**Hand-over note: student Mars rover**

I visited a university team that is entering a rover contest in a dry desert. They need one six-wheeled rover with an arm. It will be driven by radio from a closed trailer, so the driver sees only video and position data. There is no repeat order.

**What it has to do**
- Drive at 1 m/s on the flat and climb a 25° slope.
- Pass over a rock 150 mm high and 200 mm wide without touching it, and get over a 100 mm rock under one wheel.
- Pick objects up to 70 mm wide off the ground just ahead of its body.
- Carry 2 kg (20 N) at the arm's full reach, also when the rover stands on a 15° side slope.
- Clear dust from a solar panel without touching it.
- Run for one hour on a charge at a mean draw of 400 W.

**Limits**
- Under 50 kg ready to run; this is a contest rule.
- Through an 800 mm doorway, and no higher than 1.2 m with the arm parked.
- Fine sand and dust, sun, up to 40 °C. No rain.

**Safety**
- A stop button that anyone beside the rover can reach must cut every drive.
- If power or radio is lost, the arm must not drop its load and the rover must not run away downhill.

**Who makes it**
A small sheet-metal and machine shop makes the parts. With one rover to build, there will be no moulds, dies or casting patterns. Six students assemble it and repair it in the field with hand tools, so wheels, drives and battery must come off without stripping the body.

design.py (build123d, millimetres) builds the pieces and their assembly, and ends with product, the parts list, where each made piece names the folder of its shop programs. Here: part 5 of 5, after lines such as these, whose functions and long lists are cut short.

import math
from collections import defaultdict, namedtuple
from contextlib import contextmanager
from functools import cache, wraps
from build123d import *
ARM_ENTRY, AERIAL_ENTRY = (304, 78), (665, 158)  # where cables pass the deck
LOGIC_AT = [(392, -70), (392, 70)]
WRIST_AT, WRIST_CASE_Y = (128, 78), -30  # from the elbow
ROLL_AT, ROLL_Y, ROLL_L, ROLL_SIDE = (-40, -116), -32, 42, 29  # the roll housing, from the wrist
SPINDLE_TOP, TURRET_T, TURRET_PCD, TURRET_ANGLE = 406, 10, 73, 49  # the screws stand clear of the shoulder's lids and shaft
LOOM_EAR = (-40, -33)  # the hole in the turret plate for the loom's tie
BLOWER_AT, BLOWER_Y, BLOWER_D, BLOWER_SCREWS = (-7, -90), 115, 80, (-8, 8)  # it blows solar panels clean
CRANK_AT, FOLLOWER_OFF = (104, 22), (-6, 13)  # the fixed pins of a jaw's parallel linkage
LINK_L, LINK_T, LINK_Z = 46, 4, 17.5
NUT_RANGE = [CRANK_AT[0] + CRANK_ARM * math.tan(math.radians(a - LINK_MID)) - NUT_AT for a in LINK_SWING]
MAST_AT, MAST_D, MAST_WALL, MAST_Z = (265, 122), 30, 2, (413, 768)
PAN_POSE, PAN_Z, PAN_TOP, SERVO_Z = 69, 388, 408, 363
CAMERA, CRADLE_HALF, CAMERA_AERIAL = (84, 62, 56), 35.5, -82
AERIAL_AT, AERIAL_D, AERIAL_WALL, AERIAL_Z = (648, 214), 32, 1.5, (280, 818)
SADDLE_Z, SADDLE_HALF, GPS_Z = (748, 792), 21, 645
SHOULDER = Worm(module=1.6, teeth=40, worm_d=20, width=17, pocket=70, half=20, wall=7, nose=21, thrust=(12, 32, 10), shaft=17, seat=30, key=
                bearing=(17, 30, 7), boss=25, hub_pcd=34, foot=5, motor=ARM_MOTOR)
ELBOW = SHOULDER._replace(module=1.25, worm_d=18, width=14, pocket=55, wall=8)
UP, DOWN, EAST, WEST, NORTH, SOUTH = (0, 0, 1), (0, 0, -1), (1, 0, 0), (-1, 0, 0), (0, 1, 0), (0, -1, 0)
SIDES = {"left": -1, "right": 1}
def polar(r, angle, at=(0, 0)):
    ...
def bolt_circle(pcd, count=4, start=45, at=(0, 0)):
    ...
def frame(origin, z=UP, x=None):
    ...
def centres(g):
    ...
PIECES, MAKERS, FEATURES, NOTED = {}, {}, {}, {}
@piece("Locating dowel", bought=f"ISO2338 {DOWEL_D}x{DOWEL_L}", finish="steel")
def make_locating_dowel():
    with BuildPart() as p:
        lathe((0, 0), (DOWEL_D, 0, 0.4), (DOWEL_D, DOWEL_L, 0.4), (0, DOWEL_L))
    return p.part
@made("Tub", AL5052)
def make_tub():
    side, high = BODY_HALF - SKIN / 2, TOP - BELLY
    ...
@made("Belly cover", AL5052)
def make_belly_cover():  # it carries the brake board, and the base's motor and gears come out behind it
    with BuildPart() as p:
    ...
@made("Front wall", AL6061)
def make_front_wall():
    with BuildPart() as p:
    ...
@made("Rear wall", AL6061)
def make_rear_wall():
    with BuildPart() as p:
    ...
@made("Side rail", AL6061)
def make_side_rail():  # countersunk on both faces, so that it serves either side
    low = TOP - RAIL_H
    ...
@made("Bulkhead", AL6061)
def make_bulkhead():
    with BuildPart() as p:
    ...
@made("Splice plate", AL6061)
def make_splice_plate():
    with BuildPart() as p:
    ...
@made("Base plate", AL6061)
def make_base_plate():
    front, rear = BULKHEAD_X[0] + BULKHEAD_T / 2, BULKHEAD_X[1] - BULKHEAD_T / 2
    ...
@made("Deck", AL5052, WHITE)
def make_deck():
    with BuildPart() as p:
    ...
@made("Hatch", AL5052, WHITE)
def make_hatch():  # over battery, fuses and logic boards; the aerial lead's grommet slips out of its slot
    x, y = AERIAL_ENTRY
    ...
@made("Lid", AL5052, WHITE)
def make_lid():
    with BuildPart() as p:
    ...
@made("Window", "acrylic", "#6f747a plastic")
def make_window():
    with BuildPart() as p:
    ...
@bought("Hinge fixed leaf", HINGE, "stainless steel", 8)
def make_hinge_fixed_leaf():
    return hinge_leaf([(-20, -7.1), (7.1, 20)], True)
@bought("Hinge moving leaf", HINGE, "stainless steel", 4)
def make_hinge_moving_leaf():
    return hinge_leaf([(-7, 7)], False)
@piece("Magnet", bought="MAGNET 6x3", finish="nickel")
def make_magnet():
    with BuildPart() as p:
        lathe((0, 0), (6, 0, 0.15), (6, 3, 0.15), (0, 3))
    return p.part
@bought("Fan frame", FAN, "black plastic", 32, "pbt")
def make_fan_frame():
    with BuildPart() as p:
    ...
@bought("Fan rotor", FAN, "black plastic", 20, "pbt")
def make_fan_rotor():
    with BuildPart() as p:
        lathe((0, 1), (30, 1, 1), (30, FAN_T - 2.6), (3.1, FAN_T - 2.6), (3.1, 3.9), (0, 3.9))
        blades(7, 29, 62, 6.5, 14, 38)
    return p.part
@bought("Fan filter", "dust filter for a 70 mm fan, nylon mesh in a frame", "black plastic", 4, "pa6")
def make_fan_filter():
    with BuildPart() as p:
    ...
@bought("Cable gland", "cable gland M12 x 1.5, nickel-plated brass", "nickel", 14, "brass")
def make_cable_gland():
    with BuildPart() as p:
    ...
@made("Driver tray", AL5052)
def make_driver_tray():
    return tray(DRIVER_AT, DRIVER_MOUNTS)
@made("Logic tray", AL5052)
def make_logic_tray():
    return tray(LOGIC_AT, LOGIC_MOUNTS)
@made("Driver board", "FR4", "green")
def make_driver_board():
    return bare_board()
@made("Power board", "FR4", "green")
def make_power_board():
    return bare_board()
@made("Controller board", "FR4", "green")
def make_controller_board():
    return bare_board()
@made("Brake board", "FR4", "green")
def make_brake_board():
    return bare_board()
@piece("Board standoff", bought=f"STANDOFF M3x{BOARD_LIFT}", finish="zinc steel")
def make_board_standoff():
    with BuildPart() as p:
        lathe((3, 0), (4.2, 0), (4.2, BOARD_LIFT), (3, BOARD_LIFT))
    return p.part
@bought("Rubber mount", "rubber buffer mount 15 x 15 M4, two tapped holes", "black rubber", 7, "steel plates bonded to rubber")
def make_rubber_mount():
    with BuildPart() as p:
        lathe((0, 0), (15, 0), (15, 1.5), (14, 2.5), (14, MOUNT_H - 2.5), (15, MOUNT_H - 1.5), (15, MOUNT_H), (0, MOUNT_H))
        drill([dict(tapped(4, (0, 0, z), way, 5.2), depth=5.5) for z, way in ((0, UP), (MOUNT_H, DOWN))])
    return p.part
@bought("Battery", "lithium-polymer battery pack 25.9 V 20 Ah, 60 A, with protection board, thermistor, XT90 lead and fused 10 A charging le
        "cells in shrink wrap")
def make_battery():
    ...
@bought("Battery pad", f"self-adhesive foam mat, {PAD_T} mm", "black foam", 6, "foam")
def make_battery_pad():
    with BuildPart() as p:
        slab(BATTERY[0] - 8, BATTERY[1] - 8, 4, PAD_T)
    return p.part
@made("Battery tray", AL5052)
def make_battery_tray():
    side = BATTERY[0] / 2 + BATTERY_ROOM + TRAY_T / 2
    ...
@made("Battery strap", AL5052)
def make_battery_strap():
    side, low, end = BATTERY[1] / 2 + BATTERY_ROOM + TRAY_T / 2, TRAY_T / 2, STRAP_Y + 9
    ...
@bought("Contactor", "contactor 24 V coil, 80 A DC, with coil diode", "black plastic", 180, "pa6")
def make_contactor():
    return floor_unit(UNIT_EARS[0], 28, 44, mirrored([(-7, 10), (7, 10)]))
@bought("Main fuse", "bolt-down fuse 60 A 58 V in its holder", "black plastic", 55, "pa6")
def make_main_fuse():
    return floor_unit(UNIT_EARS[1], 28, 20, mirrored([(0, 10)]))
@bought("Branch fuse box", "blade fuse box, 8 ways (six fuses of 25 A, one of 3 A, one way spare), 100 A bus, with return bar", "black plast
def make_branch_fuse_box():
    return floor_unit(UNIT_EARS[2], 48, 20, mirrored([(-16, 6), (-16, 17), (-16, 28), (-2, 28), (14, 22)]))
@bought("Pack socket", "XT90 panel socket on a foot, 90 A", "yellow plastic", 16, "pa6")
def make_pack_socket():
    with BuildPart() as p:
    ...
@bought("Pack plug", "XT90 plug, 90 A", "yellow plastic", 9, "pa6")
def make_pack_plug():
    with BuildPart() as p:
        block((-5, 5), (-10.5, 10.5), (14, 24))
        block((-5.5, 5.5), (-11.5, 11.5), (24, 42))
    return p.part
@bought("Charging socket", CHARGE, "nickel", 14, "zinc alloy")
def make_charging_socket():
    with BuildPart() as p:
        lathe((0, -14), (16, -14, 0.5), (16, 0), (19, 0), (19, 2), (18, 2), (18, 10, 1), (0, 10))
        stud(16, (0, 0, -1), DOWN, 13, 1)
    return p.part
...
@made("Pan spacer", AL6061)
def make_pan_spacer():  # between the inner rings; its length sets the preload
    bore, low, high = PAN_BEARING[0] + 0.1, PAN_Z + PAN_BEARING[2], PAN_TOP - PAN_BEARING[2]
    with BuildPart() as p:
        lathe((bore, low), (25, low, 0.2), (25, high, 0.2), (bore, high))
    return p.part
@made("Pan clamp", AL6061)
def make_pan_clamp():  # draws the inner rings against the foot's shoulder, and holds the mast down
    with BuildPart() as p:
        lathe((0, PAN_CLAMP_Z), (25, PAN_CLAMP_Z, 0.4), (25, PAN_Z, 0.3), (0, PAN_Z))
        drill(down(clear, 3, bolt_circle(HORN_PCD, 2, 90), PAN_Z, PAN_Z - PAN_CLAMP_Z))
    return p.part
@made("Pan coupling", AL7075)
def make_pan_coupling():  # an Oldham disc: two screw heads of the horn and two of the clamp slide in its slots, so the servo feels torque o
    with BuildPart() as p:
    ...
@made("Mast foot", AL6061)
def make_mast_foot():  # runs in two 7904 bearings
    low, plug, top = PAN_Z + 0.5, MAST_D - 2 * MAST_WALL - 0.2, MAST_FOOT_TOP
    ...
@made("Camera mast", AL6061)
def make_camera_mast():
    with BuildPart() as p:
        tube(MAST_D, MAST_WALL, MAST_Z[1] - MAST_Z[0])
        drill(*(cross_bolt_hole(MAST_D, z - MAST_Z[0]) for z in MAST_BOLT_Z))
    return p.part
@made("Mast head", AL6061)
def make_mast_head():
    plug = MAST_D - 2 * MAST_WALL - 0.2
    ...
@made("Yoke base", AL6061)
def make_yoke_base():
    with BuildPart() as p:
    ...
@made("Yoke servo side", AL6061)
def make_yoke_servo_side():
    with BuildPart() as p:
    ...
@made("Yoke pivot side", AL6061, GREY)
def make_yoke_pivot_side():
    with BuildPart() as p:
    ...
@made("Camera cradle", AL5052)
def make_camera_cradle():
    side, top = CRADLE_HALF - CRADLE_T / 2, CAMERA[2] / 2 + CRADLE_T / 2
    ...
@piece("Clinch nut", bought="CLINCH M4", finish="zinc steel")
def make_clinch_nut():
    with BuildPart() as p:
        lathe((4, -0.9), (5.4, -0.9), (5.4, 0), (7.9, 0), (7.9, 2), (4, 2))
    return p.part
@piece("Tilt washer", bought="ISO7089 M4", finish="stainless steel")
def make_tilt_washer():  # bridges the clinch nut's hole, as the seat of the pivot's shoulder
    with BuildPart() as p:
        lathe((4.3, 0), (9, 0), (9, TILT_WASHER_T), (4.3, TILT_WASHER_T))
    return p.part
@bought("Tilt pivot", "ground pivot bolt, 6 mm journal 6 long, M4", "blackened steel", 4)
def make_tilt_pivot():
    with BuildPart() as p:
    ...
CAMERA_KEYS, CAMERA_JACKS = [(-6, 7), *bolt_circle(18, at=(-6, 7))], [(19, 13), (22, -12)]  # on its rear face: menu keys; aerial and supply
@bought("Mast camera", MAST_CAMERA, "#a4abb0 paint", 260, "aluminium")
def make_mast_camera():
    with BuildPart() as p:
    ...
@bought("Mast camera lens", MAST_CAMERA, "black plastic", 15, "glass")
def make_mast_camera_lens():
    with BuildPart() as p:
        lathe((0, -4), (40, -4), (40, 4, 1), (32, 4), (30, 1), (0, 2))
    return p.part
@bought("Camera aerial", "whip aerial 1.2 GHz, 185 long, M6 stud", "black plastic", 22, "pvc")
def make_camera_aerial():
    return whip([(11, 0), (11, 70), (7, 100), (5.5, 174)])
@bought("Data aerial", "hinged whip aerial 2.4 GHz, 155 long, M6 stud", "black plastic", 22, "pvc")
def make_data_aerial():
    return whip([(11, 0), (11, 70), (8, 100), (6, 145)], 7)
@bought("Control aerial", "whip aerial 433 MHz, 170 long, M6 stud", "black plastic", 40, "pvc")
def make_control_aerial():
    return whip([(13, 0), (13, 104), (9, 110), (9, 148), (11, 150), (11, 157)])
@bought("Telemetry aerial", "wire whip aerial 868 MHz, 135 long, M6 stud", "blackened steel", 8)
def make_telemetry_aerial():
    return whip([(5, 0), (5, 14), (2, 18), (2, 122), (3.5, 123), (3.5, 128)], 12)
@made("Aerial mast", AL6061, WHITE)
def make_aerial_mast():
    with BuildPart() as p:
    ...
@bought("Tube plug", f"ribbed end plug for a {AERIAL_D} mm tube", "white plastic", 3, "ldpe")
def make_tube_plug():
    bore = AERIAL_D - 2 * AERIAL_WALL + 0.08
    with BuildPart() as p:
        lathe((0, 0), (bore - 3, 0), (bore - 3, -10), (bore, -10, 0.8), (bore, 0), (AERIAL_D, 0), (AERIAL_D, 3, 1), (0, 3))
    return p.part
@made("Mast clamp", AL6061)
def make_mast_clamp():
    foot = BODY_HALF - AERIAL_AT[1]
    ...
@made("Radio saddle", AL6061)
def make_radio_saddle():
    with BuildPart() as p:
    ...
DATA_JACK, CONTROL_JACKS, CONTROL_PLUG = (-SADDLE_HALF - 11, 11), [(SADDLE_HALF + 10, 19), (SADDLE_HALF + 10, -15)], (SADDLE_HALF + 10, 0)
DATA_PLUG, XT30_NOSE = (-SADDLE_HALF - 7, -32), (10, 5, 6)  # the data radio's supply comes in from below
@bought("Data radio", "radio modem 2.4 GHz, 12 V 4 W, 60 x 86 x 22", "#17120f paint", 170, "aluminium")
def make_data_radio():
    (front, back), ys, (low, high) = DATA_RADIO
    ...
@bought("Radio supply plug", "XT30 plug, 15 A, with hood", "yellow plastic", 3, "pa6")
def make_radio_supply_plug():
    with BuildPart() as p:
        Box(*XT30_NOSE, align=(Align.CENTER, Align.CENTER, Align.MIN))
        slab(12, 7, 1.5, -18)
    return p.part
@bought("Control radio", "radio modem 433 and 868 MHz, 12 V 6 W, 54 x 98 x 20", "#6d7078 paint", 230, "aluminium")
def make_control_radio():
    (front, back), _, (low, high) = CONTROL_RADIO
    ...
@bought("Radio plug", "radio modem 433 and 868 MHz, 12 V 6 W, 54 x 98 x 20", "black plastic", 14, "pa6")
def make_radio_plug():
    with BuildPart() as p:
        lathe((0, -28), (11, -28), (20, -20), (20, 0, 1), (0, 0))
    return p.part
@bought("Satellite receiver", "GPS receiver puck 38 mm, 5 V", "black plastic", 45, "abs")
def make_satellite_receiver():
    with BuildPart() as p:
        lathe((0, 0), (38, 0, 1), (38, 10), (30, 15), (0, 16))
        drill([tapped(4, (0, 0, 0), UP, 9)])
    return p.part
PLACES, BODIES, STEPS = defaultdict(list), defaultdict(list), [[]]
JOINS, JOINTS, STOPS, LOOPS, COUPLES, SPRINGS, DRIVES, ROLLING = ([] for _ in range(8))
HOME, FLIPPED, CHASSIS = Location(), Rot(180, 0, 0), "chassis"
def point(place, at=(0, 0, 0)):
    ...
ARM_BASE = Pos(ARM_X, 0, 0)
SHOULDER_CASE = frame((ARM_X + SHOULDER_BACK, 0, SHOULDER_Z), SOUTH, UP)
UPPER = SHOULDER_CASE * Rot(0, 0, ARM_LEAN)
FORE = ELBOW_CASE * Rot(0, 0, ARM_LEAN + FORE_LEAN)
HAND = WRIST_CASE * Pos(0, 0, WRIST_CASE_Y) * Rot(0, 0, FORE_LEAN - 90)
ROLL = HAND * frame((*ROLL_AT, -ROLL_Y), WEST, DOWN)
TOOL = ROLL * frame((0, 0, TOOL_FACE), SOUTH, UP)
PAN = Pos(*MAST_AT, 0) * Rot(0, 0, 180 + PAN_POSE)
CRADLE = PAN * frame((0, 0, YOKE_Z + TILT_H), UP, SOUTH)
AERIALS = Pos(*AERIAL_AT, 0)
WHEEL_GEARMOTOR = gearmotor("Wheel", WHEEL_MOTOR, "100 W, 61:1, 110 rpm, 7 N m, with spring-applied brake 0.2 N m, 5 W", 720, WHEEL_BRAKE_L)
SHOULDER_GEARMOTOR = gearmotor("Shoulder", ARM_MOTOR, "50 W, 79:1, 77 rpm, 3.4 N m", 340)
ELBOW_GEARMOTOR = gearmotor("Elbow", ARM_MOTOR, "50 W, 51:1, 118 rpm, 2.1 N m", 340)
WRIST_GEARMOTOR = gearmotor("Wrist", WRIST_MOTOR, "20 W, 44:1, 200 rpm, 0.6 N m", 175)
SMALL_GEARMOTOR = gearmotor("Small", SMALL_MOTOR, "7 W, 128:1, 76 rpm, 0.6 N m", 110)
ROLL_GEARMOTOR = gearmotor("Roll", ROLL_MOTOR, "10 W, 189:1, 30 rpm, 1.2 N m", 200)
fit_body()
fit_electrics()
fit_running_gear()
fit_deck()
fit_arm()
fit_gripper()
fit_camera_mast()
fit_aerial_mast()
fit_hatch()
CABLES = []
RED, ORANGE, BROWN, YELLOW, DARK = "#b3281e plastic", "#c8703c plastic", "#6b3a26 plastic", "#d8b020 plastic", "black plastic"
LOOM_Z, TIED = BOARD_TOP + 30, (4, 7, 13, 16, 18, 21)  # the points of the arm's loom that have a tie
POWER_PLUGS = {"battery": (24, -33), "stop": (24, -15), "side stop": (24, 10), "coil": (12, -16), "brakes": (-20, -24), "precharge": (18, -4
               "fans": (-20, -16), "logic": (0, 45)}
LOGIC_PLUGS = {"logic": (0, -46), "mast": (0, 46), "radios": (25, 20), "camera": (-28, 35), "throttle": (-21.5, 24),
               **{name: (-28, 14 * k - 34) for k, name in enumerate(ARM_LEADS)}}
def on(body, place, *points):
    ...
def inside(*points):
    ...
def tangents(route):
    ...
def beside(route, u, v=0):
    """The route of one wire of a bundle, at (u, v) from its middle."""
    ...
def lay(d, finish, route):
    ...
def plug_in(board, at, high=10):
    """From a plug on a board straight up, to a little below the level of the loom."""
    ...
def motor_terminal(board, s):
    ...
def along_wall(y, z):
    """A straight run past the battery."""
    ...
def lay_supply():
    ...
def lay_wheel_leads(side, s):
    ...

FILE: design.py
def lay_arm_loom():
    x, y = ARM_ENTRY
    # The bight on the deck is long enough to wind once round the base's housing.
    deck = inside((x - 4, y + 2, 330), (x, y, 344), (x, y, 362), (x + 20, y + 10, 382), (372, 112, 371), (402, 68, 370), (356, 22, 370),
                  (326, -16, 370), (300, -52, 370), (256, -66, 372))
    trunk = (deck + on("turret", HOME, (226, -62, 392), (222, -62, 420), (202, -62, 450), (194, -62, 478), (212, -66, 502))
             + on("upper arm", UPPER, (62, -2, 72), (92, -14, 70), (132, 8, 61), (209, 10, 61), (294, 12, 62), (349, 13, 70))
             + on("forearm", FORE, (-14, 26, -78), (-8, 80, -70), (30, 118, -68), (80, 126, -76)) + on("wrist", HAND, (-22, 0, 90), (10, -30, 86)))
    from_driver = lambda board, s: motor_terminal(board, s) + inside((168, 84 + 4 * s, LOOM_Z + 2 * board - 4), (190, 96 + 3 * board + 8 * s, 316),
        (262, 90, 314))
    from_logic = lambda name: plug_in(LOGIC_AT[1], LOGIC_PLUGS[name]) + inside((343, 96, 316), (318, 88, 316))
    under, behind = on("turret", HOME, (212, -46, 384), (194, -27, 412)), on("wrist", HAND, (38, -52, 66))
    hank = inside(*((334 + u, y - 34 + 1.3 * k, 380 + v) for k in range(19) for u, v in [polar(15, 150 - 60 * k)]))  # the yellow lead's spare length
    wires = [
        (4.5, DARK, from_driver(3, 1), 10,
         under + on("turret", SHOULDER_CASE, (30, 70, 24), (120, 68, 18), (172, 55, 6), (168, centres(SHOULDER), 0), (150, centres(SHOULDER), 0))),
        (3.5, BROWN, from_logic("shoulder"), 10, under + on("turret", SHOULDER_CASE, (-24, 72, 0), (-10, 64, -27), (0, 34, -27), (0, 22, -27))),
        (4.5, RED, from_driver(4, -1), 19, on("upper arm", UPPER, (228, 30, 56), (230, 40, 24), (234, centres(ELBOW), 2), (252, centres(ELBOW), 0))),
        (3.5, DARK, from_logic("elbow"), 19, on("upper arm", UPPER, (288, 2, 56), (306, 0, 40), (344, -4, 29), (372, 0, 27))),
        (4, ORANGE, from_driver(4, 1), 23, on("forearm", FORE, (-2, 94, -52), (-8, 110, -42), (-4, 122, -33), (6, 121, -30), (8, 111, WRIST_CASE_Y))),
        (3.5, DARK, from_logic("wrist"), 23, on("forearm", FORE, (8, 88, -52), (44, 68, -14), (86, 63, -7), (111, 70, -7))),
        (5, ORANGE, from_driver(5, -1), 27, behind + on("wrist", HAND, (94, -90, 26), (104, -114, 6), (84, -116, 4.8))),
        (3.5, BROWN, from_driver(5, 1), 27,  # its service loop, 190 long between two ties, reaches half way round the gripper either way
         behind + on("wrist", HAND, (34, -128, 54), (-10, -152, 58), (-41, -156, 54), (-60, -172, 72))
         + on("gripper", TOOL, (38, 44, -72), (72, 26, -74), (86, 10, -56), (72, 16, -34), (50, 19, -28), (40, 26, -26), (29, 30, -13), (16, 26, 0),
              (13, 10, 0))),
        (5, RED, plug_in(LOGIC_AT[0], POWER_PLUGS["blower"]) + inside((360, 40, LOOM_Z + 8), (343, 82, 320), (318, 84, 318)), 27,
         on("wrist", HAND, (0, -54, 82), (-28, -56, 80), (-45, -42, 79))),
        (3, DARK, from_logic("camera"), 27, behind + on("wrist", HAND, (40, -128, 46), (22, -162, 36), (-10, -170, 32), (-32, -170, 32))),
        (3.5, DARK, from_logic("roll"), 27, behind + on("wrist", HAND, (50, -92, 46), (36, -114, 34), (12, ROLL_AT[1], -ROLL_Y))),
        (2.5, YELLOW, from_logic("throttle"), 27, on("wrist", HAND, (-4, -48, 86), (-28, -42, 88), (-44, -22, 82), (-52, -12, 73))),
    ]
    for (d, finish, start, leaves, end), spot in zip(wires, bolt_circle(15, 9) + bolt_circle(4, 3)):
        run = beside(trunk, *spot)[:leaves]
        lay(d, finish, start + run[:3] + hank * (finish == YELLOW) + run[3:] + end)
    for k in TIED:
        (body, at), way = trunk[k], tangents(trunk)[k]
        lay(1.5, DARK, on(body, frame(at, tuple(way)), *((*polar(10.6, a), 0) for a in range(0, 361, 45))))
        if body not in (CHASSIS, "turret"):  # the tails of the ties on the arm are left standing
            out = (Vector(2, -1, 1) - way * way.dot(Vector(2, -1, 1))).normalized()
            lay(1.5, DARK, [(body, at + out * r) for r in (10.6, 22, 34)])
    # These ties take the pull off the plugs: through the turret's ear, two slots of the upper arm and the forearm's window.
    lay(1.5, DARK, on("turret", ARM_BASE * Pos(*LOOM_EAR, SPINDLE_TOP), (0, -2, -2), (0, -2, 12), (9, -18, 13), (11, -29, 9), (0, -40, 4),
                      (-11, -29, 0), (-9, -18, -3), (0, -2, -2)))
    for x, y in ((165, 9), (302, 12)):
        lay(1.5, DARK, on("upper arm", UPPER * Pos(x, 0, 0),
                          *((0, *at) for at in ((12, 41), (y - 6, 51), (y - 11, 61), (y, 73), (y + 11, 64), (24.5, 48), (24, 41), (12, 41)))))
    lay(1.5, DARK, on("forearm", FORE * Pos(26, 0, 0),
                      *((0, *at) for at in ((108, -50), (105, -60), (106, -73), (116, -80), (127, -71), (123, -58), (117, -50), (108, -50)))))
    lay(1.5, DARK, on("gripper", TOOL * Pos(50, 0, 0), *((0, *at) for at in ((13, -21), (23, -21), (23, -28), (19, -31), (13, -26), (13, -21)))))
    lay(1.5, DARK, on("wrist", ROLL * Pos(0, 34, 0), *((x, 0, z) for x, z in ((20, -1), (20, 4), (-21, 4), (-25, 1), (-21, -2), (20, -1)))))
    lay(4, DARK, on("wrist", HAND, (-52, -4, 76), (-40, -18, 96), (-16, -44, 112), (-7, -56, BLOWER_Y), (-7, -69, BLOWER_Y)))
    lay(4.5, RED, motor_terminal(3, -1) + inside((172, -152, 316), (190, -146, 298), (230, -164, 292), (252, -159, 290)))
    lay(3.5, DARK, from_logic("base") + inside((310, 50, 330), (292, 12, 334)))


def lay_masts():
    x, y = MAST_AT
    start = plug_in(LOGIC_AT[1], LOGIC_PLUGS["mast"]) + inside((366, 126, LOOM_Z), (343, 124, 322))
    lay(3, BROWN, start + inside((310, y, 326), (x + 26, y, 328), (x + 24, y, 337)))
    riser = start + inside((310, y + 6, 324), (x + 28, y - 36, 330), (x + 4, y - 42, 344), (x + 14, y - 34, 352), (x + 40, y - 16, 356),
                           (x + 44, y - 14, 384), (x + 40, y, 430))
    riser += on("mast", PAN, (-36, 0, 446), (-19, 0, 500), (-19, 0, 620), (-19, 0, 730), (-30, -18, 764))
    lay(3, RED, beside(riser, -1.6) + on("mast", PAN, (-24, -62, 776), (-2, -72, 784), (0, -72, 801)))
    lay(3, DARK, beside(riser, 1.6) + on("camera", CRADLE, (10, -72, -42), (4, -64, -20), (4, -46, -18)))
    lay(2.5, DARK, on("camera", CRADLE, *((CAMERA_JACKS[0][0], y, CAMERA_JACKS[0][1]) for y in (-51, -68)), (24, -104, -8))
        + on("mast", PAN, (-100, -14, 792), (CAMERA_AERIAL - 5, 0, 786)))
    x, y = AERIAL_ENTRY
    winding = lambda rise: on(CHASSIS, AERIALS, *((*polar(AERIAL_D / 2 + 2.5, -90 - 45 * k), 396 + rise + 9.4 * k) for k in range(25)))
    riser = plug_in(LOGIC_AT[1], LOGIC_PLUGS["radios"]) + inside((416, 128, 310), *along_wall(176, 302), (612, 168, 306), (630, 164, 326), (x - 14, y, 338), (x, y, 350),
        (x, y, 362), (x - 3, y + 16, 376), (x - 5, y + 32, 387))
    for z in (312, 372, 390, 664):  # ties
        lay(2, DARK, on(CHASSIS, AERIALS, *((*polar(AERIAL_D / 2 + 1, a), z) for a in range(0, 361, 45))))
    lay(4, DARK, beside(riser, -1.6) + winding(0) + on(CHASSIS, AERIALS, (22, -16, 660), (CONTROL_PLUG[0], -2, 690), (*CONTROL_PLUG, 707)))
    lay(3, DARK, on(CHASSIS, AERIALS, (24, 8, 733), (16, 20, 712), (-14, 22, 690), (-34, -2, 684), (-29, -28, 688), (*DATA_PLUG, 704)))
    lay(3, DARK, beside(riser, 2) + winding(4)[:-6] + on(CHASSIS, AERIALS, (-22, 8, 586), (-24, 4, 608), (-23, 0, GPS_Z - 18)))
    lay(3, DARK, on(CHASSIS, AERIALS, (-32, -16, 722), (-34, -12, 700), (-40, 6, 672), (-28, 4, 664), (-22, 0, 662)))


lay_supply()
for side, s in SIDES.items():
    lay_wheel_leads(side, s)
lay_arm_loom()
lay_masts()

def copies(name):
    return [place * MAKERS[name]() for place in PLACES[name]]


if __name__ == "__main__":
    assembly = Compound(children=[
        *copies("Tub"),  # Tub
        *copies("Belly cover"),  # Belly cover
        *copies("Front wall"),  # Front wall
        *copies("Rear wall"),  # Rear wall
        *copies("Side rail"),  # Side rail
        *copies("Bulkhead"),  # Bulkhead
        *copies("Splice plate"),  # Splice plate
        *copies("Base plate"),  # Base plate
        *copies("Deck"),  # Deck
        *copies("Hatch"),  # Hatch
        *copies("Lid"),  # Lid
        *copies("Window"),  # Window
        *copies("Driver tray"),  # Driver tray
        *copies("Logic tray"),  # Logic tray
        *copies("Driver board"),  # Driver board
        *copies("Power board"),  # Power board
        *copies("Controller board"),  # Controller board
        *copies("Brake board"),  # Brake board
        *copies("Battery tray"),  # Battery tray
        *copies("Battery strap"),  # Battery strap
        *copies("Bogie bracket"),  # Bogie bracket
        *copies("Cross tube"),  # Cross tube
        *copies("Rear cross tube"),  # Rear cross tube
        *copies("Cross tube end"),  # Cross tube end
        *copies("Bogie pin"),  # Bogie pin
        *copies("Trailing pin"),  # Trailing pin
        *copies("Bogie sleeve"),  # Bogie sleeve
        *copies("Trailing sleeve"),  # Trailing sleeve
        *copies("Pivot inner spacer"),  # Pivot inner spacer
        *copies("Pivot outer spacer"),  # Pivot outer spacer
        *copies("Trailing boss"),  # Trailing boss
        *copies("Bogie"),  # Bogie
        *copies("Bogie stop pin"),  # Bogie stop pin
        *copies("Trailing arm"),  # Trailing arm
        *copies("Damper mount"),  # Damper mount
        *copies("Damper post"),  # Damper post
        *copies("Shock mount"),  # Shock mount
        *copies("Shock post"),  # Shock post
        *copies("Motor housing"),  # Motor housing
        *copies("Seal cap"),  # Seal cap
        *copies("Axle"),  # Axle
        *copies("Wheel hub"),  # Wheel hub
        *copies("Rim"),  # Rim
        *copies("Motor cover"),  # Motor cover
        *copies("Base housing"),  # Base housing
        *copies("Base spindle"),  # Base spindle
        *copies("Base spacer"),  # Base spacer
        *copies("Base gear"),  # Base gear
        *copies("Base pinion"),  # Base pinion
        *copies("Base motor plate"),  # Base motor plate
        *copies("Turret plate"),  # Turret plate
        *copies("Shoulder case"),  # Shoulder case
        *copies("Shoulder lid"),  # Shoulder lid
        *copies("Shoulder worm"),  # Shoulder worm
        *copies("Shoulder shaft"),  # Shoulder shaft
        *copies("Shoulder hub"),  # Shoulder hub
        *copies("Elbow case"),  # Elbow case
        *copies("Elbow lid"),  # Elbow lid
        *copies("Elbow worm"),  # Elbow worm
        *copies("Elbow shaft"),  # Elbow shaft
        *copies("Elbow hub"),  # Elbow hub
        *copies("Wrist case"),  # Wrist case
        *copies("Wrist lid"),  # Wrist lid
        *copies("Wrist worm"),  # Wrist worm
        *copies("Wrist shaft"),  # Wrist shaft
        *copies("Wrist hub"),  # Wrist hub
        *copies("Arm motor adapter"),  # Arm motor adapter
        *copies("Wrist motor adapter"),  # Wrist motor adapter
        *copies("Wrist collar"),  # Wrist collar
        *copies("Upper arm plate"),  # Upper arm plate
        *copies("Upper arm block"),  # Upper arm block
        *copies("Elbow block"),  # Elbow block
        *copies("Forearm plate"),  # Forearm plate
        *copies("Forearm rear block"),  # Forearm rear block
        *copies("Forearm middle block"),  # Forearm middle block
        *copies("Forearm end block"),  # Forearm end block
        *copies("Wrist link"),  # Wrist link
        *copies("Roll housing"),  # Roll housing
        *copies("Roll motor plate"),  # Roll motor plate
        *copies("Camera plate"),  # Camera plate
        *copies("Roll spindle"),  # Roll spindle
        *copies("Roll spacer"),  # Roll spacer
        *copies("Roll inner spacer"),  # Roll inner spacer
        *copies("Roll gear"),  # Roll gear
        *copies("Roll pinion"),  # Roll pinion
        *copies("Blower holder"),  # Blower holder
        *copies("Blower guard"),  # Blower guard
        *copies("Gripper base"),  # Gripper base
        *copies("Gripper motor block"),  # Gripper motor block
        *copies("Gripper thrust block"),  # Gripper thrust block
        *copies("Thrust keeper"),  # Thrust keeper
        *copies("Gripper plate"),  # Gripper plate
        *copies("Lead screw"),  # Lead screw
        *copies("Gripper nut"),  # Gripper nut
        *copies("Gripper crank"),  # Gripper crank
        *copies("Gripper link"),  # Gripper link
        *copies("Link bush"),  # Link bush
        *copies("Jaw"),  # Jaw
        *copies("Finger"),  # Finger
        *copies("Finger tip"),  # Finger tip
        *copies("Pan housing"),  # Pan housing
        *copies("Pan spacer"),  # Pan spacer
        *copies("Pan clamp"),  # Pan clamp
        *copies("Pan coupling"),  # Pan coupling
        *copies("Mast foot"),  # Mast foot
        *copies("Camera mast"),  # Camera mast
        *copies("Mast head"),  # Mast head
        *copies("Yoke base"),  # Yoke base
        *copies("Yoke servo side"),  # Yoke servo side
        *copies("Yoke pivot side"),  # Yoke pivot side
        *copies("Camera cradle"),  # Camera cradle
        *copies("Aerial mast"),  # Aerial mast
        *copies("Mast clamp"),  # Mast clamp
        *copies("Radio saddle"),  # Radio saddle
        *copies("Hinge fixed leaf"),  # Hinge fixed leaf
        *copies("Hinge moving leaf"),  # Hinge moving leaf
        *copies("Magnet"),  # Magnet
        *copies("Fan frame"),  # Fan frame
        *copies("Fan rotor"),  # Fan rotor
        *copies("Fan filter"),  # Fan filter
        *copies("Cable gland"),  # Cable gland
        *copies("Board standoff"),  # Board standoff
        *copies("Rubber mount"),  # Rubber mount
        *copies("Battery"),  # Battery
        *copies("Battery pad"),  # Battery pad
        *copies("Contactor"),  # Contactor
        *copies("Main fuse"),  # Main fuse
        *copies("Branch fuse box"),  # Branch fuse box
        *copies("Pack socket"),  # Pack socket
        *copies("Pack plug"),  # Pack plug
        *copies("Charging socket"),  # Charging socket
        *copies("Charging socket nut"),  # Charging socket nut
        *copies("Stop button contacts"),  # Stop button contacts
        *copies("Stop button"),  # Stop button
        *copies("Stop button nut"),  # Stop button nut
        *copies("Main switch contacts"),  # Main switch contacts
        *copies("Main switch"),  # Main switch
        *copies("Main switch nut"),  # Main switch nut
        *copies("Side stop box"),  # Side stop box
        *copies("Side stop button"),  # Side stop button
        *copies("Bogie buffer"),  # Bogie buffer
        *copies("Damper tube"),  # Damper tube
        *copies("Damper clamp"),  # Damper clamp
        *copies("Damper rod"),  # Damper rod
        *copies("Damper knob"),  # Damper knob
        *copies("Shock body"),  # Shock body
        *copies("Shock rod"),  # Shock rod
        *copies("Shock spring"),  # Shock spring
        *copies("Shaft seal"),  # Shaft seal
        *copies("Tyre"),  # Tyre
        *copies("Tyre insert"),  # Tyre insert
        *copies("Base motor"),  # Base motor
        *copies("Base motor shaft"),  # Base motor shaft
        *copies("Shoulder worm wheel"),  # Shoulder worm wheel
        *copies("Elbow worm wheel"),  # Elbow worm wheel
        *copies("Wrist worm wheel"),  # Wrist worm wheel
        *copies("Roll encoder"),  # Roll encoder
        *copies("Magnet screw"),  # Magnet screw
        *copies("Wrist camera"),  # Wrist camera
        *copies("Threaded insert"),  # Threaded insert
        *copies("Blower duct"),  # Blower duct
        *copies("Blower motor"),  # Blower motor
        *copies("Blower rotor"),  # Blower rotor
        *copies("Blower controller plate"),  # Blower controller plate
        *copies("Blower controller"),  # Blower controller
        *copies("Blower plug"),  # Blower plug
        *copies("Thrust bearing shaft ring"),  # Thrust bearing shaft ring
        *copies("Thrust bearing housing ring"),  # Thrust bearing housing ring
        *copies("Dowel pin"),  # Dowel pin
        *copies("Frame pin"),  # Frame pin
        *copies("Jaw pin"),  # Jaw pin
        *copies("E-clip"),  # E-clip
        *copies("Servo case"),  # Servo case
        *copies("Servo horn"),  # Servo horn
        *copies("Clinch nut"),  # Clinch nut
        *copies("Tilt washer"),  # Tilt washer
        *copies("Tilt pivot"),  # Tilt pivot
        *copies("Mast camera"),  # Mast camera
        *copies("Mast camera lens"),  # Mast camera lens
        *copies("Camera aerial"),  # Camera aerial
        *copies("Data aerial"),  # Data aerial
        *copies("Control aerial"),  # Control aerial
        *copies("Telemetry aerial"),  # Telemetry aerial
        *copies("Tube plug"),  # Tube plug
        *copies("Data radio"),  # Data radio
        *copies("Control radio"),  # Control radio
        *copies("Radio plug"),  # Radio plug
        *copies("Radio supply plug"),  # Radio supply plug
        *copies("Satellite receiver"),  # Satellite receiver
        *copies("Wheel motor gearbox"),  # Wheel motor gearbox
        *copies("Wheel motor brake"),  # Wheel motor brake
        *copies("Wheel motor"),  # Wheel motor
        *copies("Wheel motor end cap"),  # Wheel motor end cap
        *copies("Wheel motor shaft"),  # Wheel motor shaft
        *copies("Shoulder motor gearbox"),  # Shoulder motor gearbox
        *copies("Shoulder motor"),  # Shoulder motor
        *copies("Shoulder motor end cap"),  # Shoulder motor end cap
        *copies("Shoulder motor shaft"),  # Shoulder motor shaft
        *copies("Elbow motor gearbox"),  # Elbow motor gearbox
        *copies("Elbow motor"),  # Elbow motor
        *copies("Elbow motor end cap"),  # Elbow motor end cap
        *copies("Elbow motor shaft"),  # Elbow motor shaft
        *copies("Wrist motor gearbox"),  # Wrist motor gearbox
        *copies("Wrist motor"),  # Wrist motor
        *copies("Wrist motor end cap"),  # Wrist motor end cap
        *copies("Wrist motor shaft"),  # Wrist motor shaft
        *copies("Small motor gearbox"),  # Small motor gearbox
        *copies("Small motor"),  # Small motor
        *copies("Small motor end cap"),  # Small motor end cap
        *copies("Small motor shaft"),  # Small motor shaft
        *copies("Roll motor gearbox"),  # Roll motor gearbox
        *copies("Roll motor"),  # Roll motor
        *copies("Roll motor end cap"),  # Roll motor end cap
        *copies("Roll motor shaft"),  # Roll motor shaft
        *copies("Bearing 7005 outer ring"),  # Bearing 7005 outer ring
        *copies("Bearing 7005 inner ring"),  # Bearing 7005 inner ring
        *copies("Cap screw M6x14"),  # Cap screw M6x14
        *copies("Encoder 38 stator"),  # Encoder 38 stator
        *copies("Encoder 38 ring"),  # Encoder 38 ring
        *copies("Button screw M3x10"),  # Button screw M3x10
        *copies("Key 6x16"),  # Key 6x16
        *copies("Large washer M10x30"),  # Large washer M10x30
        *copies("Button screw M10x20"),  # Button screw M10x20
        *copies("Locating dowel"),  # Locating dowel
        *copies("Cap screw M5x40"),  # Cap screw M5x40
        *copies("Button screw M4x8"),  # Button screw M4x8
        *copies("Cap screw M4x10"),  # Cap screw M4x10
        *copies("Cap screw M4x16"),  # Cap screw M4x16
        *copies("Countersunk screw M4x16"),  # Countersunk screw M4x16
        *copies("Button screw M3x6"),  # Button screw M3x6
        *copies("Button screw M4x12"),  # Button screw M4x12
        *copies("Bearing 6902 outer ring"),  # Bearing 6902 outer ring
        *copies("Bearing 6902 inner ring"),  # Bearing 6902 inner ring
        *copies("Countersunk screw M4x20"),  # Countersunk screw M4x20
        *copies("Countersunk screw M5x20"),  # Countersunk screw M5x20
        *copies("Button screw M4x22"),  # Button screw M4x22
        *copies("Button screw M4x14"),  # Button screw M4x14
        *copies("Nut M12"),  # Nut M12
        *copies("Cap screw M5x12"),  # Cap screw M5x12
        *copies("Cap screw M5x20"),  # Cap screw M5x20
        *copies("Countersunk screw M3x30"),  # Countersunk screw M3x30
        *copies("Button screw M3x8"),  # Button screw M3x8
        *copies("Button screw M4x6"),  # Button screw M4x6
        *copies("Nut M4"),  # Nut M4
        *copies("Countersunk screw M4x30"),  # Countersunk screw M4x30
        *copies("Large washer M8x24"),  # Large washer M8x24
        *copies("Button screw M8x16"),  # Button screw M8x16
        *copies("Cap screw M4x12"),  # Cap screw M4x12
        *copies("Large washer M6x18"),  # Large washer M6x18
        *copies("Button screw M6x55"),  # Button screw M6x55
        *copies("Button screw M6x30"),  # Button screw M6x30
        *copies("Button screw M8x60"),  # Button screw M8x60
        *copies("Button screw M8x35"),  # Button screw M8x35
        *copies("Cap screw M4x55"),  # Cap screw M4x55
        *copies("Key 4x16"),  # Key 4x16
        *copies("Large washer M4x16"),  # Large washer M4x16
        *copies("Button screw M4x10"),  # Button screw M4x10
        *copies("Cap screw M3x10"),  # Cap screw M3x10
        *copies("Cap screw M5x10"),  # Cap screw M5x10
        *copies("Grommet 30"),  # Grommet 30
        *copies("Nut M3"),  # Nut M3
        *copies("Key 8x22"),  # Key 8x22
        *copies("Bearing 6903 outer ring"),  # Bearing 6903 outer ring
        *copies("Bearing 6903 inner ring"),  # Bearing 6903 inner ring
        *copies("Key 5x25"),  # Key 5x25
        *copies("Bearing 7201 outer ring"),  # Bearing 7201 outer ring
        *copies("Bearing 7201 inner ring"),  # Bearing 7201 inner ring
        *copies("Shim 22x32"),  # Shim 22x32
        *copies("Cap screw M3x8"),  # Cap screw M3x8
        *copies("Cap screw M3x25"),  # Cap screw M3x25
        *copies("Countersunk screw M5x18"),  # Countersunk screw M5x18
        *copies("Cap screw M5x16"),  # Cap screw M5x16
        *copies("Encoder 25 stator"),  # Encoder 25 stator
        *copies("Encoder 25 ring"),  # Encoder 25 ring
        *copies("Large washer M6x25"),  # Large washer M6x25
        *copies("Button screw M6x12"),  # Button screw M6x12
        *copies("Button screw M5x12"),  # Button screw M5x12
        *copies("Key 4x18"),  # Key 4x18
        *copies("Bearing 6901 outer ring"),  # Bearing 6901 outer ring
        *copies("Bearing 6901 inner ring"),  # Bearing 6901 inner ring
        *copies("Bearing 7901 outer ring"),  # Bearing 7901 outer ring
        *copies("Bearing 7901 inner ring"),  # Bearing 7901 inner ring
        *copies("Shim 17x24"),  # Shim 17x24
        *copies("Cap screw M2.5x8"),  # Cap screw M2.5x8
        *copies("Set screw M3x4"),  # Set screw M3x4
        *copies("Encoder 20 stator"),  # Encoder 20 stator
        *copies("Encoder 20 ring"),  # Encoder 20 ring
        *copies("Countersunk screw M4x18"),  # Countersunk screw M4x18
        *copies("Key 4x8"),  # Key 4x8
        *copies("Countersunk screw M3x8"),  # Countersunk screw M3x8
        *copies("Set screw M3x3"),  # Set screw M3x3
        *copies("Button screw M5x14"),  # Button screw M5x14
        *copies("Button screw M3x5"),  # Button screw M3x5
        *copies("Cap screw M4x14"),  # Cap screw M4x14
        *copies("Cap screw M2.5x10"),  # Cap screw M2.5x10
        *copies("Countersunk screw M3x12"),  # Countersunk screw M3x12
        *copies("Standoff M3x15"),  # Standoff M3x15
        *copies("Cap screw M3x4"),  # Cap screw M3x4
        *copies("Standoff M4x40"),  # Standoff M4x40
        *copies("Bearing 7904 outer ring"),  # Bearing 7904 outer ring
        *copies("Bearing 7904 inner ring"),  # Bearing 7904 inner ring
        *copies("Cap screw M3x12"),  # Cap screw M3x12

        *copies("Button screw M4x25"),  # Button screw M4x25
        *copies("Button screw M4x40"),  # Button screw M4x40
        *copies("Cap screw M4x8"),  # Cap screw M4x8
        *copies("Cap screw M4x70"),  # Cap screw M4x70
        *copies("Set screw M6x8"),  # Set screw M6x8
        *copies("Grommet 12"),  # Grommet 12
    ])

    product = {
        "name": "Six-wheeled student Mars rover",
        "yearly": 1,
        "pieces": PIECES,
        "bodies": dict(BODIES),
        "joins": JOINS,  # screws in tapped holes and the thin M12 nuts also take thread-locker, which no join names
        "joints": JOINTS,
        "stops": STOPS,
        "loops": LOOPS,
        "couples": COUPLES,
        "springs": SPRINGS,
        "drives": DRIVES,
        "tools": [{"on": "Gripper base-1", "at": point(TOOL, (CRANK_AT[0] + LINK_L + FINGER_X[1] - 5, 0, 0)), "payload_kg": 2}],
        "rolls": {"along": WEST, "wheels": ROLLING},
        # Supply rails:
        #   Pack, 25.9 V, 60 A: battery with its protection, XT90 plug, main fuse, main switch. One lead goes on to the contactor,
        #     one to the power board (15 A fuse); both return by the fuse box's bar. The pack is charged in place, at 10 A, from the rear wall's socket.
        #   Drives, 25.9 V, 60 A: contactor and branch fuse box; a 25 A fuse and a twin 2.5 mm2 lead to each of the six driver boards.
        #     On the controller's command the power board precharges this rail through a 1 A fuse, a switch that opens by itself after 0.4 s, and 4.7 ohm;
        #     the orange lead (6 A for a moment) has the box's 3 A fuse. The controller closes the contactor once the rail is within 2.5 V of the pack.
        #     With the contactor open the rail is dead; one that stays up shows a welded contact.
        #   12 V, 3 A, from the power board: three fans (a lead each), both cameras and both radios (through the controller board).
        #   6 V, 3 A, from the power board: pan and tilt servos. 5 V, 3 A, from the power board: controller, encoders and satellite receiver.
        #   Blower, 25.9 V, 6 A: switched outlet of the power board, red lead of the arm loom, speed controller on the wrist.
        # Stop buttons: their contacts, in series (yellow leads), feed the precharge, the coils of the contactor and of the brake board's relays (brown leads),
        #   the blower's switch and the 6 V converter's enable pin, so either cuts every drive; the controller senses it. Their plugs fit no other sockets.
        # Brakes: the worm gears and the lead screw hold without power. Each wheel's lead passes a relay of the brake board, whose resting contact
        #   shorts the motor after a stop, with the main switch off, or when the pack trips. The brown lead that feeds these relays also releases
        #   the wheel motors' spring-applied brakes (1.3 A for all six); the controller switches it off too, 0.5 s after the last command.
        # Motors, each on one H-bridge of 10 A, whose amplifier gives 0.2 V an ampere from a shunt in the motor's lead:
        #   Driver board-1 left front and middle wheels, Driver board-3 right front and middle, Driver board-2 both rear: 5 A, 10 A peak,
        #     a twin lead to the brake board, then red and orange wires, with a thin pair for the brake, through the side glands.
        #   Driver board-4 base (1 A, lead inside the body) and shoulder (2.5 A, 3.6 A peak), Driver board-5 elbow (the same) and wrist (1 A),
        #     Driver board-6 tool roll (1 A) and grip (0.5 A): arm loom.
        #   A grey bus lead joins each driver board to a socket of its own on the controller board, which terminates and biases the RS-485 pair.
        #     On each of these boards a TVS array lies between the sockets and the transceiver.
        #   The current limits at each drive's peak, the arm's limits near mast, body and its own elbow, the side to which the tool has rolled,
        #     and the stop after 0.5 s without commands are firmware
        # Inputs of the controller board, each on its own socket: the absolute encoders of base, shoulder, elbow, wrist and roll; wrist camera; blower's throttle;
        #   servos and mast camera at "mast"; radios and satellite receiver at "radios", by the lead that winds up the aerial mast. The tilt sensor is on the board.
        "cables": CABLES,
        # The dowel holes of these pairs are drilled and reamed through both pieces in a trial assembly, and each pair is marked
        "tolerances": {"together": [["Shoulder hub", "Upper arm plate"], ["Elbow block", "Upper arm plate"], ["Elbow hub", "Forearm plate"],
                                    ["Wrist hub", "Wrist link"]]},
        "order": STEPS[0],
        "show": [
            {"move": {"roll": 300, "pan": -PAN_POSE}, "seconds": 1.3},
            {"move": {"shoulder": 45, "elbow": 70, "wrist": 50, "tilt": -30, "grip": round(NUT_RANGE[1], 2)}, "seconds": 1.2},
            {"move": {"shoulder": 78.5, "elbow": 58, "wrist": 54}, "seconds": 1},
            {"move": {"grip": 5}, "seconds": 0.5},
            {"move": {"shoulder": 30, "elbow": 80, "wrist": 50, "tilt": 0}, "seconds": 1.2},
            {"move": {"base": 70, "tool roll": 180, "pan": 0, "blower": 1440}, "seconds": 1.4},
        ],
        "spec": {"grams": 40000, "volts": 25.9, "watts": 400, "run_hours": 1, "loads": [{"on": "Gripper base-1", "newtons": 20, "way": DOWN}]},
    }
